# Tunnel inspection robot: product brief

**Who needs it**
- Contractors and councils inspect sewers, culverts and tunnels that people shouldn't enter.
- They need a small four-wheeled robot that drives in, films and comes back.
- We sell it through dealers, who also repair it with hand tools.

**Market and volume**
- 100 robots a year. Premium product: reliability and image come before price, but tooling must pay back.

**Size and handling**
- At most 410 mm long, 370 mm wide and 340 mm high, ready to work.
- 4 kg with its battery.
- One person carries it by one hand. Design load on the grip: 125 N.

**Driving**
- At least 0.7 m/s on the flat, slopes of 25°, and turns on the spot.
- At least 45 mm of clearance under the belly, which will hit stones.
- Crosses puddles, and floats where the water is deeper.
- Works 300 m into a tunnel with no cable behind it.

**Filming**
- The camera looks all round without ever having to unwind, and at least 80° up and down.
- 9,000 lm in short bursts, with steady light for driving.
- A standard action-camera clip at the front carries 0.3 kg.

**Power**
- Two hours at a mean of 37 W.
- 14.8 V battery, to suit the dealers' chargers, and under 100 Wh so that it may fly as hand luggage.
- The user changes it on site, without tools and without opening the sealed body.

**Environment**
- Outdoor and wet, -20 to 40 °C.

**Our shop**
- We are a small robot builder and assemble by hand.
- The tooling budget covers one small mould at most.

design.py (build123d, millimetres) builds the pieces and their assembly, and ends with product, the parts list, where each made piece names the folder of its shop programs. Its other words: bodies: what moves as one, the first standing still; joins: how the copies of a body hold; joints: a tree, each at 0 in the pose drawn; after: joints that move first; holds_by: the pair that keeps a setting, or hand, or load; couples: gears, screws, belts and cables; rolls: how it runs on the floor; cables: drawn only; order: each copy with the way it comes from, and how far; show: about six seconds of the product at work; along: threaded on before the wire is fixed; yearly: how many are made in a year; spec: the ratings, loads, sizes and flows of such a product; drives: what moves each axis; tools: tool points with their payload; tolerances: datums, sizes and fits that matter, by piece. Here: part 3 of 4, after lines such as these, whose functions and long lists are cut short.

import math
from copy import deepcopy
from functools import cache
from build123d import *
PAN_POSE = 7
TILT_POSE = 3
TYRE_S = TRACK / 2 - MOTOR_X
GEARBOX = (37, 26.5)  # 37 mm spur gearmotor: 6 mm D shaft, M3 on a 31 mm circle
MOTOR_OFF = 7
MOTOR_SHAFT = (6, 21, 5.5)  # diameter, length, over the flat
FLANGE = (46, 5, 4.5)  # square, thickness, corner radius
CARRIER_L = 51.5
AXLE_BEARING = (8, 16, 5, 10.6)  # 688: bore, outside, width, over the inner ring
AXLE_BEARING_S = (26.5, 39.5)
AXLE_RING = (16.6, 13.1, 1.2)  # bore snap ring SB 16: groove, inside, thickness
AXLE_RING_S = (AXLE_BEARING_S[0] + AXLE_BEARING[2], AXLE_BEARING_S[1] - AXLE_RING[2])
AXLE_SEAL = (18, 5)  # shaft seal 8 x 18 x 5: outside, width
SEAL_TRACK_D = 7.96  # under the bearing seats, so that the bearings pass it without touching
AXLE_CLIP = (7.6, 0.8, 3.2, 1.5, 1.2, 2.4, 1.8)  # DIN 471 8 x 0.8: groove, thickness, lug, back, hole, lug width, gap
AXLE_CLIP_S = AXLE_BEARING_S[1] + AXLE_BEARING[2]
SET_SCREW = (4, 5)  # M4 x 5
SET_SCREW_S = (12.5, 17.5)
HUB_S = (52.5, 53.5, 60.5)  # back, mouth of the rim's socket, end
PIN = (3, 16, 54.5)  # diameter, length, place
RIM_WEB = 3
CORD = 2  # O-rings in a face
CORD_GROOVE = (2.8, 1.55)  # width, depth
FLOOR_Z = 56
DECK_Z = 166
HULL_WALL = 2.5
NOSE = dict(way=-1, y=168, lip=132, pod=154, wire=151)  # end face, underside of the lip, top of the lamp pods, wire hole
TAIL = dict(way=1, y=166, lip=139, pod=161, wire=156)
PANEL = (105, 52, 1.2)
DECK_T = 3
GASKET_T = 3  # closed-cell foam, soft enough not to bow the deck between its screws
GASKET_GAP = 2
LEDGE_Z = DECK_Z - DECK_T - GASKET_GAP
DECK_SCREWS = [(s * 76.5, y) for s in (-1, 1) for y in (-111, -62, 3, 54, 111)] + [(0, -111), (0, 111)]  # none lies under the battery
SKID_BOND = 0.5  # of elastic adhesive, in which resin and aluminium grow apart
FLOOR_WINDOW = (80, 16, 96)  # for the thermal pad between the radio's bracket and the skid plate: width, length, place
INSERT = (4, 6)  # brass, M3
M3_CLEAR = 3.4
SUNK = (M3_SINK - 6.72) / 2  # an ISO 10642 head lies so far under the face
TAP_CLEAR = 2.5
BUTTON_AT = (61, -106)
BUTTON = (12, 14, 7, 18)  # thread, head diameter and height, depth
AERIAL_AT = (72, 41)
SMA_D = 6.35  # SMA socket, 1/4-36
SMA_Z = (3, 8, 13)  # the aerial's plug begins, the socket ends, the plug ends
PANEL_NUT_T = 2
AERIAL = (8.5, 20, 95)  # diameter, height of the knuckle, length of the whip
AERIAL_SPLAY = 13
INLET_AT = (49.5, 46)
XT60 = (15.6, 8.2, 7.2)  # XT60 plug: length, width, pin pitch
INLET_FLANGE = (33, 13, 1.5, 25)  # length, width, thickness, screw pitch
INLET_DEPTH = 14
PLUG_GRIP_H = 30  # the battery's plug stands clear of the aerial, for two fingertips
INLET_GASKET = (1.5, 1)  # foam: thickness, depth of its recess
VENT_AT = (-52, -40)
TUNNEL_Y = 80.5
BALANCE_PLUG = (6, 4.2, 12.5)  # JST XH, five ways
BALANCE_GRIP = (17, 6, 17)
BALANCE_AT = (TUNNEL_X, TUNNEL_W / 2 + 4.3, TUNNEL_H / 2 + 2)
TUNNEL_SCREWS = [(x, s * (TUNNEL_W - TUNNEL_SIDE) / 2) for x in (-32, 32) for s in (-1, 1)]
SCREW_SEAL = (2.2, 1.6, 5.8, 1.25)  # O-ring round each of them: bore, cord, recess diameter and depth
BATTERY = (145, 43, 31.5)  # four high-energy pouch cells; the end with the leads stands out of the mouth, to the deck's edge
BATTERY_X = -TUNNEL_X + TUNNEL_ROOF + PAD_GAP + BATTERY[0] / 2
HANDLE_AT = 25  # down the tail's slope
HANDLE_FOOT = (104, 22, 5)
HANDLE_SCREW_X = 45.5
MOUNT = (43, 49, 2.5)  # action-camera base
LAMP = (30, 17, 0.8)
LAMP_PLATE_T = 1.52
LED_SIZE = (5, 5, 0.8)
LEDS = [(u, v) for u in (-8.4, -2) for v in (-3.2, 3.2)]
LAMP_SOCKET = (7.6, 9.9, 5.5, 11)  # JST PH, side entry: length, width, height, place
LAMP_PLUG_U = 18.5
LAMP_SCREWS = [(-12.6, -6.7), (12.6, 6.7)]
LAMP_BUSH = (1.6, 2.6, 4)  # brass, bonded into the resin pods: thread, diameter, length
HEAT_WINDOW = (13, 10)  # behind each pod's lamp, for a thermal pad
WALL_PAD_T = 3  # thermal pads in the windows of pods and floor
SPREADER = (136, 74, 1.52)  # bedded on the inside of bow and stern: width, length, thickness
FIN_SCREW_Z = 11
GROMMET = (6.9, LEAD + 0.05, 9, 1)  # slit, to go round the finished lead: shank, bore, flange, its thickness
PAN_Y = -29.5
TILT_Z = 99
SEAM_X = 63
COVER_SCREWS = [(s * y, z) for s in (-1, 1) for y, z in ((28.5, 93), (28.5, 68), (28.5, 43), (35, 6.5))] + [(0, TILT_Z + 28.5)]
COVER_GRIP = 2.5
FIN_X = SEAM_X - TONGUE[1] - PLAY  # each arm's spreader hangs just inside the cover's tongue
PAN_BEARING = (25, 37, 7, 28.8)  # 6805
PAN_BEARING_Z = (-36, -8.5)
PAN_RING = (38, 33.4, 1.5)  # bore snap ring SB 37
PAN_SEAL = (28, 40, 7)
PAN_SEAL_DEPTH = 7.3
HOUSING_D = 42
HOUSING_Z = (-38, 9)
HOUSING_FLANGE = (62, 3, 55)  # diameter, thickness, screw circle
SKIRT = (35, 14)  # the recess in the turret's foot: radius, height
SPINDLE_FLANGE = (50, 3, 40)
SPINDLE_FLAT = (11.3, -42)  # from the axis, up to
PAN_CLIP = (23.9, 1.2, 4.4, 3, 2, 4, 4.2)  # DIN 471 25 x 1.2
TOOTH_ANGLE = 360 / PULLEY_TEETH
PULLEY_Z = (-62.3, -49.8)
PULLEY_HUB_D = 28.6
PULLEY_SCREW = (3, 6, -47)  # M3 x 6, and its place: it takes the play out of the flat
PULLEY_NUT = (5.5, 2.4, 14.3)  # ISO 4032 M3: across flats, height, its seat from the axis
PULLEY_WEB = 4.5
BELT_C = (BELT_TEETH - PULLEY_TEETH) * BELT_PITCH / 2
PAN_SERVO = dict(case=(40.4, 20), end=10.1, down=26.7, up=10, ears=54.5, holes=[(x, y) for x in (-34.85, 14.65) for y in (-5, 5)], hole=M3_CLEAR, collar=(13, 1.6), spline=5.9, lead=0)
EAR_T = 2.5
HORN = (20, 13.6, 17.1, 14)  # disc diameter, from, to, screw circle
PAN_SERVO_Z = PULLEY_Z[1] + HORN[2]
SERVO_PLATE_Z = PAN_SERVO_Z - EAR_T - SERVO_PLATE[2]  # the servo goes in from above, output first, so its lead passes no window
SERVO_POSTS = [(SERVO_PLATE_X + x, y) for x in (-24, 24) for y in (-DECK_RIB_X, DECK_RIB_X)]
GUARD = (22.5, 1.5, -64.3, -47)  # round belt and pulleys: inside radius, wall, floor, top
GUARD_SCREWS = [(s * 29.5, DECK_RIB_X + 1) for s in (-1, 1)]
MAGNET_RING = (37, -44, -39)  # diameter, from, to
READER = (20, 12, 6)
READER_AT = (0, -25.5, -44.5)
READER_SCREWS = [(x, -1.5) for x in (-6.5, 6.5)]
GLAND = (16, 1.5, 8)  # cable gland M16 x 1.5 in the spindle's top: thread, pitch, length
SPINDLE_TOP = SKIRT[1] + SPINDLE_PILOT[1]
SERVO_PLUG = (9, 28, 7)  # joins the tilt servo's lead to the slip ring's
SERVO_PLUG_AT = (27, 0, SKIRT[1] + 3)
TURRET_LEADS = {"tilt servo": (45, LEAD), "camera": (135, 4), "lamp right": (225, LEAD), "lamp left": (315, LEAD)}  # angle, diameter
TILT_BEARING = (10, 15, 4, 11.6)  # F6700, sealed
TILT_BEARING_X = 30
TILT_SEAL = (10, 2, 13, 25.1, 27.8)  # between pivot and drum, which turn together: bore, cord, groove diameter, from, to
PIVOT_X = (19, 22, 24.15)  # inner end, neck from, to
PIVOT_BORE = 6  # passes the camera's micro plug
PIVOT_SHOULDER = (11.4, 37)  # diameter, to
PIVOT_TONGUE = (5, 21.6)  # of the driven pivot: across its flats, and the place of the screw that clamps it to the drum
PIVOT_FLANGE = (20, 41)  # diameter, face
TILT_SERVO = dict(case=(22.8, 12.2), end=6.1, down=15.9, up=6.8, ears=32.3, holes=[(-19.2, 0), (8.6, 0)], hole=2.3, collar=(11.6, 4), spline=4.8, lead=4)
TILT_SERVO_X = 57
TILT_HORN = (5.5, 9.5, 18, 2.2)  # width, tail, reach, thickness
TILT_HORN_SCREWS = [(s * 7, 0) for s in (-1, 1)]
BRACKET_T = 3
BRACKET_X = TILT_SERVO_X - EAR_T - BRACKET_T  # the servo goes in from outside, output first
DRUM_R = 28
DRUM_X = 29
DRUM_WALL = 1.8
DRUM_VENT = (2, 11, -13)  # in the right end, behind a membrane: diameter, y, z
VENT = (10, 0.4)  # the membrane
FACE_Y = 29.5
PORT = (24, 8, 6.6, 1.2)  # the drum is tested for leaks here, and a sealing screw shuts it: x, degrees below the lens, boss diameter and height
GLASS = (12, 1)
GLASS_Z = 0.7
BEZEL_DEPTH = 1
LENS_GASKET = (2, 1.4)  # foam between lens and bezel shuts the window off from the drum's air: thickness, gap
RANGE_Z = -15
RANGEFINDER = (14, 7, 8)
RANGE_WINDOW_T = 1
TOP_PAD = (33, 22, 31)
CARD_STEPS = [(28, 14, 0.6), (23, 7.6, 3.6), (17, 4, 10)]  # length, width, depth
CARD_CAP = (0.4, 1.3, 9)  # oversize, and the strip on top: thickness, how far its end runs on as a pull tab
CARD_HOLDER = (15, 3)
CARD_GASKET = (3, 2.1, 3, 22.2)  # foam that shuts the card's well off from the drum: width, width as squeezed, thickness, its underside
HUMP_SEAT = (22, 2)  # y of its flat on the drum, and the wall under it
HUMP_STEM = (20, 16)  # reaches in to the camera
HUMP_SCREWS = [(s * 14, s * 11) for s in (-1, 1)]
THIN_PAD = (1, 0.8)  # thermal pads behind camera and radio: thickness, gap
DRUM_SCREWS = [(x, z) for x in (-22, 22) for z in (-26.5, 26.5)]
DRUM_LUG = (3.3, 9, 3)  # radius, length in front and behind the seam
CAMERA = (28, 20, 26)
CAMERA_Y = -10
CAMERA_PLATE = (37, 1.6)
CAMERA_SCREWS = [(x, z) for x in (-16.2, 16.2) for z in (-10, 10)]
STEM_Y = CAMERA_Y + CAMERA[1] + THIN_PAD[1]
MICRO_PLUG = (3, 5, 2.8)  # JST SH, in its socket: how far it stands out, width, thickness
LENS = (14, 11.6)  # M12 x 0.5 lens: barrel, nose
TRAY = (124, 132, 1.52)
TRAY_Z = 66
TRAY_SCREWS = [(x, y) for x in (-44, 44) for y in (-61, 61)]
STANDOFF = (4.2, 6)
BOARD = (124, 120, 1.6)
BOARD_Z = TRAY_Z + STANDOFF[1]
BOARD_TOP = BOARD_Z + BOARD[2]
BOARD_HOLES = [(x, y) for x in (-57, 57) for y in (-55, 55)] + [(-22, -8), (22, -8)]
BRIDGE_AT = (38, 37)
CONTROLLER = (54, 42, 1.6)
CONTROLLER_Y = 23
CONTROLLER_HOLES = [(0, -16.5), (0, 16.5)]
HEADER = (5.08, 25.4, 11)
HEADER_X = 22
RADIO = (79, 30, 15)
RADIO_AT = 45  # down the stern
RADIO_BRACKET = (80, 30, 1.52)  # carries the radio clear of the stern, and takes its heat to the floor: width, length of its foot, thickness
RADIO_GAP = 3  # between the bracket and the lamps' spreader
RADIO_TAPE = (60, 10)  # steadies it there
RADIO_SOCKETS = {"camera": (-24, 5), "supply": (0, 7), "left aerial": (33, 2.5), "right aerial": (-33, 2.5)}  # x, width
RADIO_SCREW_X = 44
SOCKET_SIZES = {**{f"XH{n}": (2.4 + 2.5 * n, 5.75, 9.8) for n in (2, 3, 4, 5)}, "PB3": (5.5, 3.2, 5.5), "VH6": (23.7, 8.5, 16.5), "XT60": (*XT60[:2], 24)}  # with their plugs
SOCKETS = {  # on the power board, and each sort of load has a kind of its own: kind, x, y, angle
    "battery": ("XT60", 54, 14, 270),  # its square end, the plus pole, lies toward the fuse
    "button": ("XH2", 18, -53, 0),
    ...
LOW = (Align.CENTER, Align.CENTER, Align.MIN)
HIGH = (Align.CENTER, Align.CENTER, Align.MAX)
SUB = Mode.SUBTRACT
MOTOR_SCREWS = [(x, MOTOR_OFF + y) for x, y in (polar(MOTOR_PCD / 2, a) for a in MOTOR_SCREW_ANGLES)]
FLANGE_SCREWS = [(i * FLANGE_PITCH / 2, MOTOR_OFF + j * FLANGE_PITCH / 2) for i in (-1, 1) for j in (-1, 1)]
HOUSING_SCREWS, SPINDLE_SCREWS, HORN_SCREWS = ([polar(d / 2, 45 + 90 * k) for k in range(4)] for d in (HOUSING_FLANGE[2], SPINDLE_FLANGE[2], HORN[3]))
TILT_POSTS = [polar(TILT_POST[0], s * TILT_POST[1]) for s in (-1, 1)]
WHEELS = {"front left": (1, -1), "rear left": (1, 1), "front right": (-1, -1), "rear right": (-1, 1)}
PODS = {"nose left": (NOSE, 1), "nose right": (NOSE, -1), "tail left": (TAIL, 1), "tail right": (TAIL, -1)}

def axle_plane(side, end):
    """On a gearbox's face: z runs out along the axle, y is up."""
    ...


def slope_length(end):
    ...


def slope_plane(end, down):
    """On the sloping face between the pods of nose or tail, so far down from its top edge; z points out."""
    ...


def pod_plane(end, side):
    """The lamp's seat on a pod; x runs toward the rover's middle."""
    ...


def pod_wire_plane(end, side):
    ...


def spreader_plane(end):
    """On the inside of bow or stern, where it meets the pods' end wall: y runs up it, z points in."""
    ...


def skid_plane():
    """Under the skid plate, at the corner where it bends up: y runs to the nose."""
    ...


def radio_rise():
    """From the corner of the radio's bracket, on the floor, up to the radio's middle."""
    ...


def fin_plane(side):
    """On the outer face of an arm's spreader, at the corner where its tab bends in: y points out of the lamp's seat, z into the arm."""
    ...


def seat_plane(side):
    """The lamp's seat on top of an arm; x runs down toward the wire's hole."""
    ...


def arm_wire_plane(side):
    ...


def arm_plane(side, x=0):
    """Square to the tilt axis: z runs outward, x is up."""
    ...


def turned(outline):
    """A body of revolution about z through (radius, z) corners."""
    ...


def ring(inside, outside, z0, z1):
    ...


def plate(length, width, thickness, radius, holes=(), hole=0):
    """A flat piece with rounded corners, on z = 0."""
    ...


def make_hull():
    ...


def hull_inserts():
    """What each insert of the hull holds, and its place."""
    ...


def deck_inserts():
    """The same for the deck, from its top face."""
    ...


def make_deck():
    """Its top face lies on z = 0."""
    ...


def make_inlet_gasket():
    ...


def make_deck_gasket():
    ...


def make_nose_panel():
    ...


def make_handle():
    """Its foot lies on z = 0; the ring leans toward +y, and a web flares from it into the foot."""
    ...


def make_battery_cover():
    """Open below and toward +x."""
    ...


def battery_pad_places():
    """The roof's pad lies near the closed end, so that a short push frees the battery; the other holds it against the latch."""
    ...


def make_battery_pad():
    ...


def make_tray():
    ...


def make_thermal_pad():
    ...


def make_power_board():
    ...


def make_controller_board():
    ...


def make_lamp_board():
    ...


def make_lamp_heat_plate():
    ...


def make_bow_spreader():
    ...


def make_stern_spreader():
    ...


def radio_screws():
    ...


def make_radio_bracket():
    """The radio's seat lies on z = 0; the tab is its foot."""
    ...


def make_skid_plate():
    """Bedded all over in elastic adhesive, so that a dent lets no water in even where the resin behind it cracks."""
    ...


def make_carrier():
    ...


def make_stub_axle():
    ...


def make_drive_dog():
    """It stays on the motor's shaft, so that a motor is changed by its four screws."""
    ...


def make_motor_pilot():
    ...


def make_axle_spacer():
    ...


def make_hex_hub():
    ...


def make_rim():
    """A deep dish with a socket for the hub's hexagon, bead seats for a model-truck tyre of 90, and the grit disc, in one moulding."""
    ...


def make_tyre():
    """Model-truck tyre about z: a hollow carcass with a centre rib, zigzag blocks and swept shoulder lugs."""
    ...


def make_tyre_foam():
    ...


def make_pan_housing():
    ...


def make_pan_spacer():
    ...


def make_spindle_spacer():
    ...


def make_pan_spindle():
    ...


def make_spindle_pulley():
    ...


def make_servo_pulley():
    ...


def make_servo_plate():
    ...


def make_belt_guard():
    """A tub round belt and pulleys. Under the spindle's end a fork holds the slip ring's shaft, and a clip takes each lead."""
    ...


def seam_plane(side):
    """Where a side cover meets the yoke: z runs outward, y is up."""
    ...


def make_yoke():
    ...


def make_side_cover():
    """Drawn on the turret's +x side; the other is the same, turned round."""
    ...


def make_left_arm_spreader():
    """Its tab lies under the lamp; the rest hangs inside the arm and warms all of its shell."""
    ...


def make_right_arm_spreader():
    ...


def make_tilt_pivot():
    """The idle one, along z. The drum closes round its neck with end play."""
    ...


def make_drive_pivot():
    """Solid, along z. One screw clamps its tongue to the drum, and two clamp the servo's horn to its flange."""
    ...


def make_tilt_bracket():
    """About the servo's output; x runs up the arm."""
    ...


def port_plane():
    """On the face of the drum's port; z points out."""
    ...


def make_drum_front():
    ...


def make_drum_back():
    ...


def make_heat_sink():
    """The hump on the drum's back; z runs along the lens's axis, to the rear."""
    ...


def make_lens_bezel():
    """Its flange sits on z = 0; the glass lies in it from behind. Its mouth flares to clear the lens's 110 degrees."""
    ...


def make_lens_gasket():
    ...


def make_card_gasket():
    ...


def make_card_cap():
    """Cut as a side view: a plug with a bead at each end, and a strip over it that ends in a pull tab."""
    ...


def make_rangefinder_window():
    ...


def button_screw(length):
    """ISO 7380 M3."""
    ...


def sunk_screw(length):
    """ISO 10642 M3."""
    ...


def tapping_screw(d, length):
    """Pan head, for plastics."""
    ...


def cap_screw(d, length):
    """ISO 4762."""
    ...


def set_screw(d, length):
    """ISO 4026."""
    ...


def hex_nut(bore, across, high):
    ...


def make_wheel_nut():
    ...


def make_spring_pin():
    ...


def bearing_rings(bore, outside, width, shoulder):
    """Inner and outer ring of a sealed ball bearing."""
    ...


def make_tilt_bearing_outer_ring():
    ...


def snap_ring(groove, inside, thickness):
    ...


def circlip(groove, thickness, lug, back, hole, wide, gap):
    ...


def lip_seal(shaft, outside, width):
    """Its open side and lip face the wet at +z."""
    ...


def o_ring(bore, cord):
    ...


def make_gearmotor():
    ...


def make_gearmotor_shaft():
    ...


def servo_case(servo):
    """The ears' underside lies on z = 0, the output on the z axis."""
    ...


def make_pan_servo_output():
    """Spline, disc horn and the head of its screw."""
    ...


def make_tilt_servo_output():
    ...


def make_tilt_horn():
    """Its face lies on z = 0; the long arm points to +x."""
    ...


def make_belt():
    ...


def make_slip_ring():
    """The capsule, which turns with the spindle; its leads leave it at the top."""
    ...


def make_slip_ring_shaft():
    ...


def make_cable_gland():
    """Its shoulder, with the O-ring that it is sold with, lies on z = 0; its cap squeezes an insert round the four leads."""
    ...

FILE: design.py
def make_reader():
    with BuildPart() as reader:
        add(plate(*READER, 1, READER_SCREWS, TAP_CLEAR))
        with Locations((0, -READER[1] / 2, READER[2] / 2)):
            Box(MICRO_PLUG[1], MICRO_PLUG[0], MICRO_PLUG[2], align=(Align.CENTER, Align.MAX, Align.CENTER))
    return reader.part


def make_rangefinder():
    with BuildPart() as finder:
        Box(*RANGEFINDER, align=LOW)
        with Locations((0, 2, RANGEFINDER[2])):
            Box(*MICRO_PLUG[1:], MICRO_PLUG[0], align=LOW)
    return finder.part


def make_camera():
    """Lens, sensor board with its ears, recorder and card slot."""
    with BuildPart() as camera:
        with Locations((0, CAMERA_Y, 0)):
            Box(*CAMERA, align=(Align.CENTER, Align.MIN, Align.CENTER))
            Box(*CAMERA_PLATE, CAMERA[2], align=(Align.CENTER, Align.MIN, Align.CENTER))
        Box(*CARD_HOLDER, DRUM_R - 1.2, align=LOW)
        with Locations((-CAMERA[0] / 2, 0, 0)):  # sockets for its own lead and the rangefinder's
            Box(*MICRO_PLUG, align=(Align.MAX, Align.CENTER, Align.CENTER))
        with Locations((0, 0, -CAMERA[2] / 2)):
            Box(*MICRO_PLUG[1:], 1, align=HIGH)
        with Locations(Plane.XZ.offset(-CAMERA_Y)):
            Cylinder(LENS[0] / 2, FACE_Y + CAMERA_Y - BEZEL_DEPTH - LENS_GASKET[1], align=LOW)
            Cylinder(LENS[1] / 2, FACE_Y + CAMERA_Y + GLASS_Z - GLASS[1] - 0.4, align=LOW)
            with Locations(CAMERA_SCREWS):
                Hole(TAP_CLEAR / 2, 3)
    return camera.part


def block(length, width, height):
    with BuildPart() as body:
        Box(length, width, height, align=LOW)
    return body.part


def disc(diameter, thickness):
    with BuildPart() as body:
        Cylinder(diameter / 2, thickness, align=LOW)
    return body.part


def make_lamp_socket():
    length, width, high, at = LAMP_SOCKET
    with BuildPart() as socket:
        with Locations((at, 0)):
            Box(length, width, high, align=LOW)
        with Locations((LAMP_PLUG_U, 0, 0.7)):
            Box(6, width - 1.4, high - 1.2, align=(Align.MAX, Align.CENTER, Align.MIN))
    return socket.part


@cache
def board_socket(kind):
    """A keyed, shrouded socket with its plug in it."""
    length, width, high = SOCKET_SIZES[kind]
    with BuildPart() as socket:
        Box(length, width, 0.7 * high, align=LOW)
        Box(length - 1, width - 1.2, high, align=LOW)
        with Locations((0, width / 2, 0.3 * high)):
            Box(length / 3, 1, high, align=(Align.CENTER, Align.MAX, Align.MIN), mode=SUB)
    return socket.part


def make_grommet():
    shank, bore, flange, thick = GROMMET
    barb = -HULL_WALL - 0.1
    return turned([(bore / 2, barb - 1.5), (shank / 2 - 0.7, barb - 1.5), (shank / 2 + 0.3, barb), (shank / 2, barb), (shank / 2, 0), (flange / 2, 0), (flange / 2 - 0.6, thick), (bore / 2, thick)])


def make_button():
    thread, head, high, depth = BUTTON
    with BuildPart() as button:
        Cylinder(head / 2, high, align=LOW)
        fillet(button.edges().group_by(Axis.Z)[-1], 2.2)
        Cylinder(thread / 2, depth, align=HIGH)
        with Locations((-2.5, 0, -depth), (2.5, 0, -depth)):
            Box(0.5, 2.5, 4, align=HIGH)
    return button.part


def make_sma_socket():
    """Its collar, with the O-ring that it is sold with, bears under the deck."""
    with BuildPart() as socket:
        with Locations((0, 0, -DECK_T - 2)):
            add(hex_nut(1, 9.5, 2))
        add(turned([(0, -13), (1.6, -13), (1.6, -8), (2.8, -8), (2.8, -DECK_T - 1), (SMA_D / 2, -DECK_T - 1), (SMA_D / 2, SMA_Z[1]), (0, SMA_Z[1])]))
    return socket.part


def make_aerial_plug():
    r, (low, thread_end, top) = AERIAL[0] / 2 - 0.25, SMA_Z
    return turned([(SMA_D / 2, low), (r - 0.3, low), (r, low + 0.3), (r, top), (0, top), (0, thread_end), (SMA_D / 2, thread_end)])


def make_aerial_base():
    """The fork of the knuckle, whose pin lies along x."""
    d, knuckle, _ = AERIAL
    with BuildPart() as base:
        add(turned([(0, SMA_Z[2]), (d / 2, SMA_Z[2]), (d / 2, knuckle + 3), (d / 2 - 1, knuckle + 4), (0, knuckle + 4)]))
        with Locations((0, 3.02, knuckle - 3.02)):  # its floor and back stop the whip
            Box(4, d, 10, align=(Align.CENTER, Align.MAX, Align.MIN), mode=SUB)
        with Locations(Pos(Z=knuckle) * Rot(Y=90)):
            Cylinder(1, 6)
    return base.part


def make_aerial_whip():
    """From its knuckle toward -y."""
    d, _, length = AERIAL
    with BuildPart() as whip:
        with Locations(Rot(X=90)):
            add(turned([(0, 6), (d / 2, 6), (d / 2, 28), (d / 2 - 0.9, length - 2), (d / 2 - 2, length), (0, length)]))
        with BuildSketch(Plane.YZ):
            with Locations((-3, 0)):
                SlotCenterToCenter(6, 6)
            Circle(1.02, mode=SUB)
        extrude(amount=2, both=True)
    return whip.part


def make_inlet():
    length, width, thick, pitch = INLET_FLANGE
    with BuildPart() as inlet:
        with BuildSketch():
            SlotOverall(length, width)
            with GridLocations(pitch, 0, 2, 1):
                Circle(M3_CLEAR / 2, mode=SUB)
        extrude(amount=thick)
        Box(*XT60[:2], INLET_DEPTH, align=HIGH)
        with Locations((0, 0, thick)):
            Box(XT60[0] - 2, XT60[1] - 2, 8, align=HIGH, mode=SUB)
    return inlet.part


def make_battery_plug():
    with BuildPart() as plug:
        add(plate(*XT60[:2], PLUG_GRIP_H, 1))
        with Locations([(0, 0, PLUG_GRIP_H - 3 * k) for k in range(4)]):  # ribs for the fingers
            Box(XT60[0] + 1.6, XT60[1] - 2, 1.5, align=HIGH)
        Box(XT60[0] - 1.96, XT60[1] - 1.96, 7.5, align=HIGH)  # grips in the inlet
    return plug.part


def make_balance_plug():
    with BuildPart() as plug:
        Box(*BALANCE_GRIP, align=(Align.MIN, Align.CENTER, Align.CENTER))
        fillet(plug.edges().filter_by(Axis.X), 1)
        Box(*BALANCE_PLUG, align=(Align.MAX, Align.CENTER, Align.CENTER))
    return plug.part


def make_battery():
    with BuildPart() as pack:
        Box(*BATTERY, align=LOW)
        fillet(pack.edges().filter_by(Axis.X), 2.5)
    return pack.part


def make_radio():
    """Its base lies on z = 0, and its two ears on the bracket's standoffs."""
    with BuildPart() as radio:
        with Locations((0, 0, STANDOFF[1] - RADIO_BRACKET[2] - THIN_PAD[1])):
            add(plate(2 * RADIO_SCREW_X + 9, 12, EAR_T, 3, [(s * RADIO_SCREW_X, 0) for s in (-1, 1)], M3_CLEAR))
        add(plate(*RADIO, 2))
        with Locations((0, -RADIO[1] / 6, RADIO[2])), GridLocations(5, 0, 13, 1):
            Box(2.5, 2 * RADIO[1] / 3, 2, align=HIGH, mode=SUB)
        for name, (_, wide) in RADIO_SOCKETS.items():
            with Locations(radio_socket(name)):
                Box(wide, MICRO_PLUG[2], MICRO_PLUG[0], align=HIGH)
    return radio.part


def radio_socket(name, beyond=0):
    return RADIO_SOCKETS[name][0], RADIO[1] / 3, RADIO[2] + MICRO_PLUG[0] + beyond


def make_mount():
    """Action-camera base: two undercut rails and a centre ridge."""
    width, length, thick = MOUNT
    with BuildPart() as mount:
        with BuildSketch() as sole:
            Ellipse(width / 2, 0.85 * length)
            Rectangle(width, length, mode=Mode.INTERSECT)
            fillet([v for v in sole.vertices() if abs(v.Y) > 1], 11)
        extrude(amount=thick)
        for s in (-1, 1):
            with BuildSketch(Plane.XZ):
                with BuildLine():
                    Polyline([(s * x, z) for x, z in ((15.5, 1), (19.5, 1), (18.5, 7), (16.5, 8.5), (12, 8.5), (12, 6.5), (15.5, 6.5))], close=True)
                make_face()
            extrude(amount=12, both=True)
        add(plate(3.5, length - 14, thick + 2.5, 1))
    return mount.part


# ======== Where the pieces lie

OVER = Rot(X=180)
SIDES = (1, -1)
DECK = Pos(Z=DECK_Z)
PAN = DECK * Pos(Y=PAN_Y)
TURRET = PAN * Rot(Z=PAN_POSE)
DRUM = TURRET * Pos(Z=TILT_Z) * Rot(X=-TILT_POSE)
DRUM_BACK = DRUM * Rot(X=-90)  # z points to the rear
DRUM_FACE = DRUM * Plane.XZ.offset(FACE_Y).location
DRUM_PORT = DRUM * port_plane().location
AXLES = [axle_plane(*place).location for place in WHEELS.values()]
TYRES = [Pos((axle * Pos(Z=TYRE_S)).position) * Rot(Y=90) for axle in AXLES]
NOSE_SLOPE = slope_plane(NOSE, slope_length(NOSE) / 2).location
HANDLE = slope_plane(TAIL, HANDLE_AT).location
LAMP_SEATS = [pod_plane(*pod).location for pod in PODS.values()] + [TURRET * seat_plane(s).location for s in SIDES]
LAMP_TOPS = [seat * Pos(Z=LAMP_PLATE_T + LAMP[2]) for seat in LAMP_SEATS]
WIRE_HOLES = [pod_wire_plane(*pod).location for pod in PODS.values()] + [TURRET * arm_wire_plane(s).location for s in SIDES]
AERIALS = [DECK * Pos(s * AERIAL_AT[0], AERIAL_AT[1]) * Rot(Z=s * AERIAL_SPLAY) for s in SIDES]
TUNNEL = DECK * Pos(Y=TUNNEL_Y)
INLET = DECK * Pos(*INLET_AT)
BOW, STERN = (spreader_plane(end).location for end in (NOSE, TAIL))
RADIO_SEAT = STERN * Pos(0, -RADIO_AT, SPREADER[2] + RADIO_GAP)
BRACKET = RADIO_SEAT * Pos(Y=-radio_rise()) * Rot(Z=180)
RADIO_PLACE = RADIO_SEAT * Pos(Z=RADIO_BRACKET[2] + THIN_PAD[1])
SERVO_AXIS = PAN * Pos(Y=BELT_C)
SERVO_FRAME = SERVO_AXIS * Rot(Z=-90)  # the servo lies along the belt, away from the spindle
SERVO = SERVO_FRAME * Pos(Z=PAN_SERVO_Z) * OVER
SERVO_PULLEY = SERVO_AXIS * Rot(Z=PAN_POSE - TOOTH_ANGLE / 2)
SERVO_HORN = SERVO_PULLEY * Pos(Z=PAN_SERVO_Z) * OVER
ARMS = [TURRET * arm_plane(s).location for s in SIDES]
PIVOTS = [DRUM * Plane((0, 0, 0), x_dir=(0, 0, 1), z_dir=(s, 0, 0)).location for s in SIDES]
SEAMS = [TURRET * seam_plane(s).location for s in SIDES]
CONTROLLER_PLACE = Pos(0, CONTROLLER_Y, BOARD_TOP + HEADER[2])
SOCKET_PLACES = {kind: [Pos(x, y, BOARD_TOP) * Rot(Z=angle) for k, x, y, angle in SOCKETS.values() if k == kind] for kind in SOCKET_SIZES}


def spread(part, frames, points=((0, 0),), z=0, turn=Location()):
    """Copies of a part at these points of each frame."""
    return [frame * Pos(x, y, z) * turn * part for frame in frames for x, y in points]


if __name__ == "__main__":
    insert, power_board = ring(3, INSERT[0], -INSERT[1], 0), make_power_board()
    axle_inner, axle_outer = bearing_rings(*AXLE_BEARING)
    pan_inner, pan_outer = bearing_rings(*PAN_BEARING)
    tilt_inner, battery_pad = bearing_rings(*TILT_BEARING)[0], make_battery_pad()
    axle_ring, axle_screw, side_cover = snap_ring(*AXLE_RING), set_screw(*SET_SCREW), make_side_cover()
    long_tapper, short_tapper, vent = tapping_screw(2.2, 9.5), tapping_screw(2.2, 6.5), disc(*VENT)
    assembly = Compound(children=[
        make_hull(),  # Hull-1
        *spread(insert, [place for _, place in hull_inserts()]),  # Hull insert
        NOSE_SLOPE * Pos(Z=-PANEL[2]) * make_nose_panel(),  # Nose panel-1
        NOSE_SLOPE * make_mount(),  # Accessory mount-1
        HANDLE * make_handle(),  # Handle-1
        *spread(button_screw(10), [HANDLE], [(s * HANDLE_SCREW_X, 0) for s in SIDES], HANDLE_FOOT[2] - 1),  # Handle screw
        BOW * make_bow_spreader(),  # Bow spreader-1
        STERN * make_stern_spreader(),  # Stern spreader-1
        skid_plane().location * make_skid_plate(),  # Skid plate-1
        Pos(0, FLOOR_WINDOW[2], FLOOR_Z - SKID_BOND) * plate(FLOOR_WINDOW[0] - 2, FLOOR_WINDOW[1] - 2, WALL_PAD_T + SKID_BOND, 2),  # Floor pad-1
        *spread(ring(*LAMP_BUSH[:2], -LAMP_BUSH[2], 0), LAMP_SEATS[:4], LAMP_SCREWS),  # Pod bush
        *spread(plate(HEAT_WINDOW[0] - 1, HEAT_WINDOW[1] - 1, WALL_PAD_T, 1), LAMP_SEATS[:4], z=-WALL_PAD_T),  # Lamp pad
        *spread(make_lamp_heat_plate(), LAMP_SEATS),  # Lamp heat plate
        *spread(make_lamp_board(), LAMP_SEATS, z=LAMP_PLATE_T),  # Lamp board
        *spread(block(*LED_SIZE), LAMP_TOPS, LEDS),  # LED
        *spread(make_lamp_socket(), LAMP_TOPS),  # Lamp socket
        *spread(cap_screw(LAMP_BUSH[0], 6), LAMP_TOPS[:4], LAMP_SCREWS),  # Pod lamp screw
        *spread(tapping_screw(1.6, 8), LAMP_TOPS[4:], LAMP_SCREWS),  # Lamp screw
        *spread(make_grommet(), WIRE_HOLES),  # Grommet
        *spread(make_gearmotor(), AXLES),  # Gearmotor
        *spread(make_gearmotor_shaft(), AXLES),  # Gearmotor shaft
        *spread(make_motor_pilot(), AXLES),  # Motor pilot
        *spread(make_drive_dog(), AXLES),  # Drive dog
        *spread(make_carrier(), AXLES),  # Carrier
        *spread(button_screw(8), AXLES, MOTOR_SCREWS, FLANGE[1]),  # Motor screw, thread lock
        *spread(button_screw(10), AXLES, FLANGE_SCREWS, FLANGE[1]),  # Carrier screw, thread lock
        *spread(o_ring(GEARBOX[0], CORD), AXLES, [(0, MOTOR_OFF)], -CORD_GROOVE[1] / 2),  # Carrier O-ring
        *[axle * Pos(Z=s) * axle_ring for axle in AXLES for s in AXLE_RING_S],  # Axle snap ring
        *[axle * Pos(Z=s) * axle_outer for axle in AXLES for s in AXLE_BEARING_S],  # Axle bearing outer ring
        *[axle * Pos(Z=s) * axle_inner for axle in AXLES for s in AXLE_BEARING_S],  # Axle bearing inner ring
        *spread(make_axle_spacer(), AXLES, z=AXLE_BEARING_S[0] + AXLE_BEARING[2]),  # Axle spacer
        *spread(lip_seal(SEAL_TRACK_D, *AXLE_SEAL), AXLES, z=CARRIER_L - AXLE_SEAL[1]),  # Axle seal
        *spread(make_stub_axle(), AXLES),  # Stub axle
        *[axle * Pos(0, MOTOR_SHAFT[2] - MOTOR_SHAFT[0] / 2 + SET_SCREW[1], s) * Rot(X=-90) * axle_screw for axle in AXLES for s in SET_SCREW_S],  # Set screw, thread lock
        *spread(circlip(*AXLE_CLIP), AXLES, z=AXLE_CLIP_S),  # Axle circlip
        *spread(make_hex_hub(), AXLES),  # Hex hub
        *spread(make_spring_pin(), AXLES, z=PIN[2], turn=Rot(X=90)),  # Hub pin
        *spread(make_rim(), AXLES),  # Rim
        *spread(make_tyre(), TYRES),  # Tyre
        *spread(make_tyre_foam(), TYRES),  # Tyre foam
        *spread(ring(5.3, 10, 0, 1), AXLES, z=HUB_S[2] + RIM_WEB),  # Wheel washer
        *spread(make_wheel_nut(), AXLES, z=HUB_S[2] + RIM_WEB + 1),  # Wheel nut
        Pos(Z=TRAY_Z) * make_tray(),  # Tray-1
        *spread(button_screw(6), [Pos(Z=TRAY_Z)], TRAY_SCREWS, TRAY[2]),  # Tray screw
        *spread(ring(3, STANDOFF[0], 0, STANDOFF[1]), [Pos(Z=TRAY_Z)], BOARD_HOLES),  # Clinch standoff
        *spread(make_thermal_pad(), [Pos(Z=TRAY_Z)], [(i * BRIDGE_AT[0], j * BRIDGE_AT[1]) for i in SIDES for j in SIDES], TRAY[2]),  # Thermal pad
        Pos(Z=BOARD_Z) * power_board,  # Power board-1
        *spread(button_screw(6), [Pos(Z=BOARD_TOP)], BOARD_HOLES),  # Board screw
        *spread(board_socket("XT60"), SOCKET_PLACES["XT60"]),  # Supply socket
        *spread(board_socket("VH6"), SOCKET_PLACES["VH6"]),  # Motor socket
        *spread(board_socket("XH2"), SOCKET_PLACES["XH2"]),  # Two-way socket
        *spread(board_socket("XH3"), SOCKET_PLACES["XH3"]),  # Three-way socket
        *spread(board_socket("XH4"), SOCKET_PLACES["XH4"]),  # Four-way socket
        *spread(board_socket("XH5"), SOCKET_PLACES["XH5"]),  # Five-way socket
        *spread(board_socket("PB3"), SOCKET_PLACES["PB3"]),  # Lamp lead socket
        *spread(block(*HEADER), [CONTROLLER_PLACE], [(s * HEADER_X, 0) for s in SIDES], -HEADER[2]),  # Board header
        *spread(hex_nut(3, 5.5, HEADER[2]), [CONTROLLER_PLACE], CONTROLLER_HOLES, -HEADER[2]),  # Controller spacer
        CONTROLLER_PLACE * make_controller_board(),  # Controller board-1
        *spread(button_screw(6), [CONTROLLER_PLACE * Pos(Z=-HEADER[2] - BOARD[2]) * OVER, CONTROLLER_PLACE * Pos(Z=CONTROLLER[2])], CONTROLLER_HOLES),  # Controller screw
        Pos(Z=LEDGE_Z + (GASKET_GAP - GASKET_T) / 2) * make_deck_gasket(),  # Deck gasket-1
        DECK * make_deck(),  # Deck-1
        *spread(insert, [DECK * place for _, place in deck_inserts()]),  # Deck insert
        *spread(sunk_screw(10), [DECK], DECK_SCREWS, -SUNK),  # Deck screw
        DECK * Pos(*VENT_AT, -DECK_T) * OVER * vent,  # Vent membrane-1
        DRUM * Pos(DRUM_WALL - DRUM_X, *DRUM_VENT[1:]) * Rot(Y=90) * vent,  # Vent membrane-2
        DECK * Pos(*BUTTON_AT) * make_button(),  # Power button-1
        DECK * Pos(*BUTTON_AT, -DECK_T) * OVER * hex_nut(BUTTON[0], 14, PANEL_NUT_T),  # Button nut-1
        *spread(make_sma_socket(), AERIALS),  # Aerial socket
        *spread(hex_nut(SMA_D, 8, PANEL_NUT_T), AERIALS),  # Aerial nut
        *spread(make_aerial_plug(), AERIALS),  # Aerial plug
        *spread(make_aerial_base(), AERIALS),  # Aerial base
        *spread(make_aerial_whip(), AERIALS, z=AERIAL[1]),  # Aerial whip
        BRACKET * make_radio_bracket(),  # Radio bracket-1
        RADIO_SEAT * Pos(Y=RADIO[1] / 2 - RADIO_TAPE[1] / 2) * OVER * plate(*RADIO_TAPE, RADIO_GAP, 1),  # Bracket tape-1
        RADIO_PLACE * make_radio(),  # Radio-1
        RADIO_PLACE * Pos(Z=-THIN_PAD[1]) * plate(RADIO[0] - 4, RADIO[1] - 4, THIN_PAD[0], 2),  # Radio pad-1
        *spread(ring(3, STANDOFF[0], 0, STANDOFF[1]), [BRACKET], radio_screws()),  # Radio standoff
        *spread(button_screw(6), [BRACKET], radio_screws(), STANDOFF[1] + EAR_T),  # Radio screw
        *spread(o_ring(*SCREW_SEAL[:2]), [TUNNEL], TUNNEL_SCREWS, -SCREW_SEAL[3] / 2),  # Screw O-ring
        TUNNEL * make_battery_cover(),  # Battery cover-1
        *spread(long_tapper, [TUNNEL * OVER], TUNNEL_SCREWS, DECK_T),  # Battery cover screw
        *[TUNNEL * place * battery_pad for place in battery_pad_places()],  # Battery pad
        TUNNEL * Pos(X=BATTERY_X) * make_battery(),  # Battery-1
        TUNNEL * Pos(*BALANCE_AT) * make_balance_plug(),  # Balance plug-1
        INLET * Pos(Z=-sum(INLET_GASKET) / 2) * make_inlet_gasket(),  # Inlet gasket-1
        INLET * make_inlet(),  # Battery inlet-1

        *spread(button_screw(6), [INLET], [(s * INLET_FLANGE[3] / 2, 0) for s in SIDES], INLET_FLANGE[2]),  # Inlet screw
        INLET * Pos(Z=INLET_FLANGE[2]) * make_battery_plug(),  # Battery plug-1
        PAN * make_pan_housing(),  # Pan housing-1
        PAN * Pos(Z=-CORD_GROOVE[1] / 2) * o_ring(HOUSING_D, CORD),  # Housing O-ring-1
        *spread(cap_screw(3, 8), [PAN], HOUSING_SCREWS, HOUSING_FLANGE[1]),  # Housing screw
        *[PAN * Pos(Z=z) * pan_outer for z in PAN_BEARING_Z],  # Pan bearing outer ring
        *[PAN * Pos(Z=z) * pan_inner for z in PAN_BEARING_Z],  # Pan bearing inner ring
        PAN * Pos(Z=PAN_BEARING_Z[0] + PAN_BEARING[2]) * make_pan_spacer(),  # Pan spacer-1
        PAN * Pos(Z=PAN_BEARING_Z[0] + PAN_BEARING[2]) * make_spindle_spacer(),  # Spindle spacer-1
        PAN * Pos(Z=PAN_BEARING_Z[1] + PAN_BEARING[2]) * snap_ring(*PAN_RING),  # Pan snap ring-1
        PAN * Pos(Z=HOUSING_Z[1] - PAN_SEAL_DEPTH) * lip_seal(*PAN_SEAL),  # Pan seal-1
        TURRET * make_pan_spindle(),  # Pan spindle-1
        *spread(sunk_screw(8), [TURRET * OVER], SPINDLE_SCREWS, SPINDLE_FLANGE[1] - SKIRT[1] - SUNK),  # Spindle screw, thread lock
        TURRET * make_slip_ring(),  # Slip ring-1
        PAN * make_slip_ring_shaft(),  # Slip ring shaft-1
        TURRET * Pos(Z=SPINDLE_TOP) * make_cable_gland(),  # Cable gland-1
        TURRET * make_spindle_pulley(),  # Spindle pulley-1
        TURRET * Pos(0, SPINDLE_FLAT[0] + PULLEY_SCREW[1], PULLEY_SCREW[2]) * Rot(X=-90) * set_screw(*PULLEY_SCREW[:2]),  # Pulley set screw, thread lock-1
        TURRET * Pos(0, PULLEY_NUT[2], PULLEY_SCREW[2]) * Rot(X=90) * hex_nut(3, *PULLEY_NUT[:2]),  # Pulley nut-1
        TURRET * ring(PULLEY_HUB_D + 0.1, *MAGNET_RING),  # Encoder ring-1
        TURRET * Pos(Z=PULLEY_Z[0] - PAN_CLIP[1]) * circlip(*PAN_CLIP),  # Spindle circlip-1
        PAN * Pos(*READER_AT) * make_reader(),  # Pan encoder-1
        *spread(tapping_screw(2.2, 13), [PAN * Pos(*READER_AT)], READER_SCREWS, turn=OVER),  # Encoder screw
        SERVO_FRAME * Pos(Z=SERVO_PLATE_Z) * make_servo_plate(),  # Servo plate-1
        *spread(button_screw(10), [SERVO_FRAME], SERVO_POSTS, SERVO_PLATE_Z, OVER),  # Servo plate screw, thread lock
        SERVO * servo_case(PAN_SERVO),  # Pan servo-1
        SERVO_HORN * make_pan_servo_output(),  # Pan servo output-1
        *spread(button_screw(8), [SERVO], PAN_SERVO["holes"], turn=OVER),  # Pan servo screw, thread lock
        SERVO_PULLEY * make_servo_pulley(),  # Servo pulley-1
        *spread(button_screw(8), [SERVO_HORN], HORN_SCREWS, HORN[2] + PULLEY_WEB),  # Pulley screw, thread lock
        PAN * Pos(Z=sum(PULLEY_Z) / 2) * Rot(Z=90) * make_belt(),  # Pan belt-1
        PAN * make_belt_guard(),  # Belt guard-1
        *spread(button_screw(8), [PAN], GUARD_SCREWS, GUARD[3] - BRACKET_T, OVER),  # Guard screw
        TURRET * make_yoke(),  # Yoke-1
        *spread(insert, [TURRET], SPINDLE_SCREWS, SKIRT[1], OVER),  # Yoke insert
        TURRET * Pos(*SERVO_PLUG_AT) * plate(*SERVO_PLUG, 1.5),  # Servo lead plug-1
        TURRET * fin_plane(1).location * make_left_arm_spreader(),  # Left arm spreader-1
        TURRET * fin_plane(-1).location * make_right_arm_spreader(),  # Right arm spreader-1
        *spread(short_tapper, SEAMS, [(0, FIN_SCREW_Z)], FIN_X - SEAM_X),  # Spreader screw
        *[TURRET * Rot(Z=angle) * side_cover for angle in (0, 180)],  # Side cover
        *spread(long_tapper, SEAMS, COVER_SCREWS, COVER_GRIP),  # Side cover screw
        *spread(o_ring(*TILT_SEAL[:2]), PIVOTS, z=sum(TILT_SEAL[3:]) / 2),  # Tilt O-ring
        *spread(make_tilt_bearing_outer_ring(), ARMS, z=TILT_BEARING_X),  # Tilt bearing outer ring
        *spread(tilt_inner, ARMS, z=TILT_BEARING_X),  # Tilt bearing inner ring
        PIVOTS[0] * make_drive_pivot(),  # Drive pivot-1
        PIVOTS[0] * Pos(Z=PIVOT_FLANGE[1]) * make_tilt_horn(),  # Tilt horn-1
        *spread(cap_screw(2, 6), PIVOTS[:1], TILT_HORN_SCREWS, PIVOT_FLANGE[1] + TILT_HORN[3]),  # Horn screw, thread lock
        DRUM_BACK * Pos(PIVOT_TONGUE[1], 0, PIVOT_TONGUE[0] / 2) * long_tapper,  # Pivot screw-1
        PIVOTS[1] * make_tilt_pivot(),  # Tilt pivot-1
        PIVOTS[1] * ring(TURRET_LEADS["camera"][1] + 0.1, PIVOT_BORE + 0.3, PIVOT_X[0], PIVOT_SHOULDER[1]),  # Pivot sleeve-1
        ARMS[0] * Pos(Z=BRACKET_X) * make_tilt_bracket(),  # Tilt bracket-1
        *spread(long_tapper, ARMS[:1], TILT_POSTS, BRACKET_X + BRACKET_T),  # Bracket screw
        ARMS[0] * Pos(Z=TILT_SERVO_X) * OVER * servo_case(TILT_SERVO),  # Tilt servo-1
        PIVOTS[0] * Pos(Z=TILT_SERVO_X) * OVER * make_tilt_servo_output(),  # Tilt servo output-1
        *spread(long_tapper, ARMS[:1], TILT_SERVO["holes"], TILT_SERVO_X),  # Tilt servo screw
        DRUM * make_drum_front(),  # Drum front-1
        DRUM * make_drum_back(),  # Drum back-1
        *spread(long_tapper, [DRUM_BACK], DRUM_SCREWS, DRUM_LUG[2]),  # Drum screw
        DRUM_PORT * Pos(Z=-PORT[3]) * short_tapper,  # Port screw-1
        DRUM_BACK * make_heat_sink(),  # Heat sink-1
        *spread(button_screw(6), [DRUM_BACK], HUMP_SCREWS, HUMP_SEAT[0] - HUMP_SEAT[1], OVER),  # Heat sink screw
        DRUM_BACK * Pos(Z=STEM_Y - THIN_PAD[0]) * plate(*HUMP_STEM, THIN_PAD[0], 2),  # Camera pad-1
        DRUM * make_camera(),  # Camera-1
        *spread(short_tapper, [DRUM_BACK], CAMERA_SCREWS, CAMERA_Y + CAMERA_PLATE[1]),  # Camera screw
        DRUM_FACE * make_lens_bezel(),  # Lens bezel-1
        DRUM_FACE * Pos(Z=-BEZEL_DEPTH - sum(LENS_GASKET) / 2) * make_lens_gasket(),  # Lens gasket-1
        DRUM * Pos(Z=CARD_GASKET[3]) * make_card_gasket(),  # Card gasket-1
        DRUM_FACE * Pos(Z=GLASS_Z - GLASS[1]) * disc(*GLASS),  # Lens window-1
        DRUM_FACE * Pos(0, RANGE_Z, -DRUM_WALL) * OVER * make_rangefinder_window(),  # Rangefinder window-1
        DRUM_FACE * Pos(0, RANGE_Z, -DRUM_WALL - RANGE_WINDOW_T) * OVER * make_rangefinder(),  # Rangefinder-1
        DRUM * Pos(0, (CARD_STEPS[1][1] + CARD_CAP[0]) / 2, TOP_PAD[2]) * Rot(X=90) * make_card_cap(),  # Card cap-1
    ])


# ======== The product

def copies(name, count, of=0):
    """The names of one set of so many copies: the first set, or a later one."""
    return [f"{name}-{of * count + k}" for k in range(1, count + 1)]


def ones(*names, of=0):
    return [f"{name}-{of + 1}" for name in names]


def point(frame, *at):
    return [round(v, 3) for v in (frame * Pos(*at)).position] if at else point(frame, 0, 0, 0)


def way(frame, x=0, y=0, z=0):
    return [round(v, 5) for v in (frame * Pos(x, y, z)).position - frame.position]


def put(names, direction=None, travel=30, **more):
    step = {"put": [names] if isinstance(names, str) else names, **more}
    return {**step, "from": direction, "travel": travel} if direction else step


def group(name, *steps):
    return {"group": name, "steps": list(steps)}


def made(name, material, finish, **more):
    return {name: {"folder": name.lower().replace(" ", "_"), "material": material, "finish": finish, **more}}


def bought(what, *names, **more):
    return {name: {"bought": what, **more} for name in names}


def thread(male, d, pitch, z0, z1, points=((0, 0),)):
    return [{"male": male, "d": d, "pitch": pitch, "from": [x, y, z0], "to": [x, y, z1]} for x, y in points]


UP, DOWN = [0, 0, 1], [0, 0, -1]
BLACK, GREY, ALUMINIUM = "black plastic", "#46494f plastic", "aluminium 6061-T6"
STAINLESS = dict(material="stainless steel", finish="stainless steel")
BLACK_STAINLESS = dict(material="stainless steel", finish="blackened stainless steel")
GEARMOTOR = "brushed DC gear motor 37 mm, 12 V, 100:1, 100 rpm, with Hall encoder, suppression capacitors and a six-way socket in its cap"
PAN_SERVO_NAME = "geared servo 40 x 20 without end stops, 5 V, 1.5 N m, with disc horn"
TILT_SERVO_NAME = "waterproof (IP67) metal-geared micro servo 23 x 12, 5 V, 0.39 N m, 180 degrees, with potentiometer"
TYRE_NAME = "model-truck tyre 156 x 75 for a 90 rim, with closed-cell foam insert"
AERIAL_NAME = "2.4 GHz whip antenna with friction swivel and torque hinge, SMA"
SLIP_RING_NAME = "capsule slip ring 15.4 x 36, gold contacts, 14 ways of 2 A and one HD video channel, with four jacketed leads at each end"
AERIAL_NAMES = ("left aerial", "right aerial")
SMA_PITCH = 25.4 / 36

PIECES = {
    **made("Hull", "resin", "#0c0c0e paint"), **made("Deck", "resin", "#0c0c0e paint"), **made("Deck gasket", "foam", "black foam"), **made("Inlet gasket", "foam", "black foam"),
    **made("Nose panel", "PA12", "#33353a plastic"), **made("Handle", "PA12", "#e8682a plastic"),
    **made("Battery cover", "PA12", BLACK), **made("Battery pad", "foam", "black foam"),
    **made("Lamp heat plate", "aluminium 5052-H32", "aluminium"), **made("Lamp board", "FR4", BLACK),
    **made("Bow spreader", "aluminium 1050-H14", "aluminium"), **made("Stern spreader", "aluminium 1050-H14", "aluminium"),
    **made("Left arm spreader", "aluminium 1050-H14", "black anodised"), **made("Right arm spreader", "aluminium 1050-H14", "black anodised"),
    **made("Radio bracket", "aluminium 1050-H14", "aluminium"), **made("Skid plate", ALUMINIUM, "black anodised"),
    **made("Tray", "aluminium 5052-H32", "aluminium"), **made("Power board", "FR4", "green plastic"), **made("Controller board", "FR4", "green plastic"),
    **made("Carrier", ALUMINIUM, "black anodised"), **made("Stub axle", "stainless steel 303", "stainless steel"),
    **made("Drive dog", "stainless steel 303", "stainless steel"), **made("Motor pilot", ALUMINIUM, "aluminium"),
    **made("Hex hub", ALUMINIUM, "black anodised"), **made("Axle spacer", ALUMINIUM, "aluminium"), **made("Rim", "PA6", BLACK),
    **made("Pan housing", ALUMINIUM, "black anodised"), **made("Pan spacer", ALUMINIUM, "aluminium"), **made("Pan spindle", ALUMINIUM, "dark grey anodised"),
    **made("Spindle spacer", ALUMINIUM, "aluminium"), **made("Spindle pulley", "PA12", "white plastic"), **made("Servo pulley", "PA12", "white plastic"), **made("Servo plate", "aluminium 5052-H32", "aluminium"),
    **made("Belt guard", "PA12", "white plastic"), **made("Yoke", "PA12", GREY), **made("Side cover", "PA12", GREY),
    **made("Drive pivot", ALUMINIUM, "dark grey anodised"), **made("Tilt pivot", ALUMINIUM, "dark grey anodised"), **made("Tilt bracket", "PA12", GREY),
    **made("Drum front", "PA12", "#33353a plastic"), **made("Drum back", "PA12", "#33353a plastic"), **made("Lens bezel", "PA12", BLACK),
    **made("Heat sink", ALUMINIUM, "black anodised"), **made("Rangefinder window", "acrylic", "clear"), **made("Card cap", "silicone", "black rubber"),
    **made("Lens gasket", "foam", "black foam"), **made("Card gasket", "foam", "black foam"),
    **bought("INSERT M3x6", "Yoke insert"), **bought("STANDOFF M3x6", "Clinch standoff", "Radio standoff"),
    **bought("grooved brass bush M1.6 x 4 for bonding into resin", "Pod bush", material="brass", finish="brass", threads=thread(False, LAMP_BUSH[0], 0.35, 0, -LAMP_BUSH[2])),
    **bought("grooved brass bush M3 x 6 for bonding into resin", "Hull insert", "Deck insert", material="brass", finish="brass", threads=thread(False, 3, 0.5, 0, -INSERT[1])),
    **bought("ISO7380 M3x6", "Tray screw", "Board screw", "Controller screw", "Inlet screw", "Radio screw", "Heat sink screw", **BLACK_STAINLESS),
    **bought("ISO4762 M3x8", "Housing screw", **STAINLESS), **bought("ISO4762 M2x6", "Horn screw, thread lock", **STAINLESS), **bought("ISO4762 M1.6x6", "Pod lamp screw", **BLACK_STAINLESS),
    **bought("ISO7380 M3x8", "Guard screw", "Pan servo screw, thread lock", "Pulley screw, thread lock", **BLACK_STAINLESS),
    **bought("ISO7380 M3x10", "Handle screw", "Carrier screw, thread lock", "Servo plate screw, thread lock", **BLACK_STAINLESS),
    # The motor's screws lie inside the carrier's O-ring and under the water line, so each seals its own hole
    **bought("self-sealing button-head screw M3 x 8, with an NBR O-ring under its head", "Motor screw, thread lock", **STAINLESS, threads=thread(True, 3, 0.5, 0, -8)),
    **bought("self-sealing pan-head tapping screw 2.2 x 6.5, with a silicone O-ring under its head", "Port screw", **STAINLESS, threads=thread(True, 2.2, -0.8, 0, -6.5)),
    **bought("ISO10642 M3x10", "Deck screw", **STAINLESS), **bought("ISO10642 M3x8", "Spindle screw, thread lock", **STAINLESS),
    **bought("ISO4026 M4x5", "Set screw, thread lock"), **bought("ISO4026 M3x6", "Pulley set screw, thread lock"), **bought("ISO4032 M3", "Pulley nut"),
    **bought("ISO7089 M5", "Wheel washer", **STAINLESS), **bought("ISO7040 M5", "Wheel nut", **BLACK_STAINLESS),
    **bought("TAPPING 1.6x8", "Lamp screw", **BLACK_STAINLESS), **bought("TAPPING 2.2x6.5", "Camera screw", "Spreader screw", **STAINLESS), **bought("TAPPING 2.2x13", "Encoder screw"),
    **bought("TAPPING 2.2x9.5", "Battery cover screw", "Side cover screw", "Bracket screw", "Tilt servo screw", "Pivot screw", "Drum screw", **BLACK_STAINLESS),
    **bought("M3 x 11 hexagon spacer, female", "Controller spacer", material="brass", finish="brass", grams=1.8, threads=thread(False, 3, 0.5, 0, HEADER[2])),
    **bought("BEARING 688", "Axle bearing outer ring", "Axle bearing inner ring"), **bought("BEARING 6805", "Pan bearing outer ring", "Pan bearing inner ring"),
    **bought("flanged sealed ball bearing F6700, 10 x 15 x 4", "Tilt bearing outer ring", "Tilt bearing inner ring", material="stainless steel", finish="stainless steel", grams=1),
    **bought("ORING 37x2", "Carrier O-ring"), **bought("ORING 42x2", "Housing O-ring"), **bought("ORING 10x2", "Tilt O-ring"), **bought("ORING 2.2x1.6", "Screw O-ring"),
    **bought("rotary shaft seal 8 x 18 x 5", "Axle seal", material="rubber NBR", finish="black rubber", grams=2),
    **bought("rotary shaft seal 28 x 40 x 7", "Pan seal", material="rubber NBR", finish="black rubber", grams=7),
    **bought("bore snap ring SB 16", "Axle snap ring", material="spring steel", finish="blackened steel", flexible=True),
    **bought("bore snap ring SB 37", "Pan snap ring", material="spring steel", finish="blackened steel", flexible=True),
    **bought("shaft circlip DIN 471 8 x 0.8", "Axle circlip", material="spring steel", finish="blackened steel", flexible=True),
    **bought("shaft circlip DIN 471 25 x 1.2", "Spindle circlip", material="spring steel", finish="blackened steel", flexible=True),
    **bought("slotted spring pin ISO 8752 3 x 16", "Hub pin", material="stainless steel", finish="stainless steel"),
    **bought(GEARMOTOR, "Gearmotor", material="steel", finish="zinc steel", grams=183, threads=thread(False, 3, 0.5, 0, -4, MOTOR_SCREWS)),
    **bought(GEARMOTOR, "Gearmotor shaft", material="steel", finish="steel", grams=7),
    **bought(TYRE_NAME, "Tyre", material="rubber", finish="#3f4247 rubber", grams=120), **bought(TYRE_NAME, "Tyre foam", material="foam", finish="grey foam", grams=12),
    **bought(PAN_SERVO_NAME, "Pan servo", material="PA6", finish=BLACK, grams=56),
    **bought(PAN_SERVO_NAME, "Pan servo output", material="aluminium", finish="aluminium", grams=5, threads=thread(False, 3, 0.5, HORN[2], HORN[1], HORN_SCREWS)),
    **bought(TILT_SERVO_NAME, "Tilt servo", material="PA6", finish=BLACK, grams=18), **bought(TILT_SERVO_NAME, "Tilt servo output", material="steel", finish="steel", grams=1),
    **bought("aluminium two-armed servo horn for a 4.8 spline", "Tilt horn", material="aluminium", finish="aluminium", grams=1),
    **bought("timing belt round-tooth 3 mm (HTD 3M), 9 wide, 225", "Pan belt", material="rubber CR", finish="black rubber", grams=5, flexible=True),
    **bought("magnetic ring 37 x 28.7 x 5 for an off-axis absolute encoder", "Encoder ring", material="ferrite", finish="dark grey plastic", grams=8),
    **bought("off-axis absolute magnetic encoder head, 3.3 V, I2C", "Pan encoder", material="ABS", finish=BLACK, grams=3),
    **bought(SLIP_RING_NAME, "Slip ring", material="PBT-GF30", finish=BLACK, grams=12), **bought(SLIP_RING_NAME, "Slip ring shaft", material="PBT-GF30", finish=BLACK, grams=4),
    **bought("cable gland M16 x 1.5, IP68, with its O-ring and an insert for one 4 mm and three 2.5 mm leads", "Cable gland", material="PA6", finish=BLACK, grams=6, threads=thread(True, *GLAND[:2], 0, -GLAND[2])),
    **bought("JST JWPF sealed 3-way in-line socket with plug, 3 A", "Servo lead plug", material="PBT-GF30", finish="white plastic", grams=1.5),
    **bought("4K camera module, 12 MP, M12 lens 2.1 mm, with card recorder, 12 V 2.5 W", "Camera", material="aluminium", finish=BLACK, grams=38),
    **bought("laser rangefinder sensor module, 3.3 V", "Rangefinder", material="ABS", finish=BLACK, grams=2),
    **bought("glass window 12 x 1", "Lens window", material="glass", finish="clear", grams=0.3),
    **bought("2.4 GHz video and control radio, 12 V 4 W", "Radio", material="aluminium", finish="black anodised", grams=68),
    **bought(AERIAL_NAME, "Aerial plug", material="brass", finish="brass", grams=3, threads=thread(False, SMA_D, SMA_PITCH, *SMA_Z[:2])),
    **bought(AERIAL_NAME, "Aerial base", material="ABS", finish=BLACK, grams=1), **bought(AERIAL_NAME, "Aerial whip", material="ABS", finish=BLACK, grams=6),
    **bought("sealed SMA bulkhead socket", "Aerial socket", material="brass", finish="brass", grams=4, threads=thread(True, SMA_D, SMA_PITCH, -DECK_T, SMA_Z[1])),
    **bought("SMA panel nut 1/4-36", "Aerial nut", material="brass", finish="brass", threads=thread(False, SMA_D, SMA_PITCH, 0, PANEL_NUT_T)),
    **bought("sealed latching push button switch 12 mm with its panel seal, 24 V 1 A", "Power button", material="PC", finish="white plastic", grams=7, threads=thread(True, BUTTON[0], 1, 0, -BUTTON[3])),
    **bought("panel nut M12 x 1", "Button nut", material="brass", finish="nickel", threads=thread(False, BUTTON[0], 1, 0, PANEL_NUT_T)),
    **bought("lithium polymer battery 4S 14.8 V 6.5 Ah 96 Wh, high-energy 3C cells, with protection circuit and thermistor", "Battery", material="ABS", finish="#17171a plastic", grams=495),
    **bought("XT60 plug with a moulded grip, on the battery's leads, 60 A", "Battery plug", material="PA6", finish=BLACK, grams=8),
    **bought("JST XH 5-way plug with a grip, on the battery's balance lead", "Balance plug", material="PA6", finish="white plastic", grams=1.5),
    **bought("XT60 panel inlet with potted contacts, 60 A", "Battery inlet", material="PA6", finish=BLACK, grams=6),
    **bought("XT60 board socket with plug, 60 A", "Supply socket", material="PA6", finish="yellow plastic", grams=8),
    **bought("JST VH 6-way socket with plug, 10 A", "Motor socket", material="PA6", finish="white plastic", grams=3),
    **bought("JST XH 2-way socket with plug, 3 A", "Two-way socket", material="PA6", finish="white plastic", grams=0.4),
    **bought("JST XH 3-way socket with plug, 3 A", "Three-way socket", material="PA6", finish="white plastic", grams=0.6),
    **bought("JST XH 4-way socket with plug, 3 A", "Four-way socket", material="PA6", finish="white plastic", grams=0.7),
    **bought("JST XH 5-way socket with plug, 3 A", "Five-way socket", material="PA6", finish="white plastic", grams=0.8),
    **bought("Molex PicoBlade 3-way socket with plug, 2 A", "Lamp lead socket", material="PA6", finish="white plastic", grams=0.1),
    **bought("JST PH 3-way side socket with plug, 2 A", "Lamp socket", material="PA6", finish="white plastic", grams=0.4),
    **bought("2 x 10 board-to-board connector, 2.54 mm, 11 high", "Board header", material="PA6", finish=BLACK, grams=2.5),
    **bought("white power LED 5050, 2.85 V, 420 lm at 0.9 A, 1.2 A at most", "LED", material="ceramic", finish="#f4f2e2 plastic", grams=0.1),
    **bought("self-adhesive thermal pad 22 x 14 x 5, acrylic rubber, 3 W/mK", "Thermal pad", material="rubber", finish="light blue rubber", grams=4),
    **bought("self-adhesive thermal pad 12 x 9 x 3, acrylic rubber, 6 W/mK", "Lamp pad", material="rubber", finish="light blue rubber", grams=1),
    **bought("self-adhesive thermal pad 75 x 26 x 1, acrylic rubber, 3 W/mK", "Radio pad", material="rubber", finish="light blue rubber", grams=5),
    **bought("self-adhesive thermal pad 78 x 14 x 3.5, acrylic rubber, 6 W/mK", "Floor pad", material="rubber", finish="light blue rubber", grams=12),
    **bought("double-sided foam tape 60 x 10 x 3", "Bracket tape", material="foam", finish="black foam"),
    **bought("self-adhesive thermal pad 20 x 16 x 1, acrylic rubber, 3 W/mK", "Camera pad", material="rubber", finish="light blue rubber", grams=1),
    **bought("slit silicone cable sleeve 6.3 x 4, 18 long", "Pivot sleeve", material="silicone", finish="black rubber"),
    **bought("slit barbed cable grommet for a 6.5 mm hole and a 2.5 mm lead", "Grommet", material="rubber EPDM", finish="black rubber"),
    **bought("self-adhesive pressure vent 10 mm, membrane on a polyester carrier", "Vent membrane", material="PET", finish="white plastic"),
    **bought("action-camera clip base", "Accessory mount", material="PC", finish="#08080a plastic", grams=9),
}


def lamp_screws(k):
    return copies("Pod lamp screw", 2, k) if k < len(PODS) else copies("Lamp screw", 2, k - len(PODS))


def lamp(k):
    return ones("Lamp heat plate", "Lamp board", "Lamp socket", "Grommet", of=k) + copies("LED", 4, k) + lamp_screws(k)


BODIES = {
    "hull": ["Hull-1"],
    **{f"{name} wheel": ones("Gearmotor shaft", "Drive dog", "Stub axle", "Axle circlip", "Hex hub", "Hub pin", "Rim", "Axle spacer", "Tyre", "Tyre foam", "Wheel washer", "Wheel nut", of=k)
       + copies("Axle bearing inner ring", 2, k) + copies("Set screw, thread lock", 2, k) for k, name in enumerate(WHEELS)},
    "turret": ones("Yoke", "Pan spindle", "Spindle spacer", "Slip ring", "Cable gland", "Spindle pulley", "Pulley set screw, thread lock", "Pulley nut", "Encoder ring", "Spindle circlip", "Tilt bracket", "Tilt servo")
    + ones("Servo lead plug", "Left arm spreader", "Right arm spreader") + lamp(4) + lamp(5)
    + [c for name in ("Pan bearing inner ring", "Spreader screw", "Side cover", "Tilt bearing outer ring", "Bracket screw", "Tilt servo screw") for c in copies(name, 2)]
    + copies("Spindle screw, thread lock", 4) + copies("Yoke insert", 4) + copies("Side cover screw", 2 * len(COVER_SCREWS)),
    "pan drive": ones("Pan servo output", "Servo pulley") + copies("Pulley screw, thread lock", 4),
    "camera drum": ones("Drum front", "Drum back", "Camera", "Lens bezel", "Lens window", "Rangefinder window", "Rangefinder", "Card cap", "Tilt servo output", "Pivot sleeve")
    + ones("Drive pivot", "Tilt pivot", "Tilt horn", "Pivot screw", "Port screw", "Heat sink", "Camera pad", "Lens gasket", "Card gasket") + ["Vent membrane-2"]
    + [c for name in ("Tilt O-ring", "Tilt bearing inner ring", "Horn screw, thread lock", "Heat sink screw") for c in copies(name, 2)] + copies("Drum screw", 4) + copies("Camera screw", 4),
    **{f"{name} knuckle": ones("Aerial base", of=k) for k, name in enumerate(AERIAL_NAMES)},
    **{name: ones("Aerial whip", of=k) for k, name in enumerate(AERIAL_NAMES)},
}
BOARD_SOCKETS = [c for name, kind in (("Supply socket", "XT60"), ("Motor socket", "VH6"), ("Two-way socket", "XH2"), ("Three-way socket", "XH3"), ("Four-way socket", "XH4"), ("Five-way socket", "XH5"), ("Lamp lead socket", "PB3"))
                 for c in copies(name, len(SOCKET_PLACES[kind]))]


def joined(names, to, how):
    return [[name, to, how] for name in names]


JOINS = (
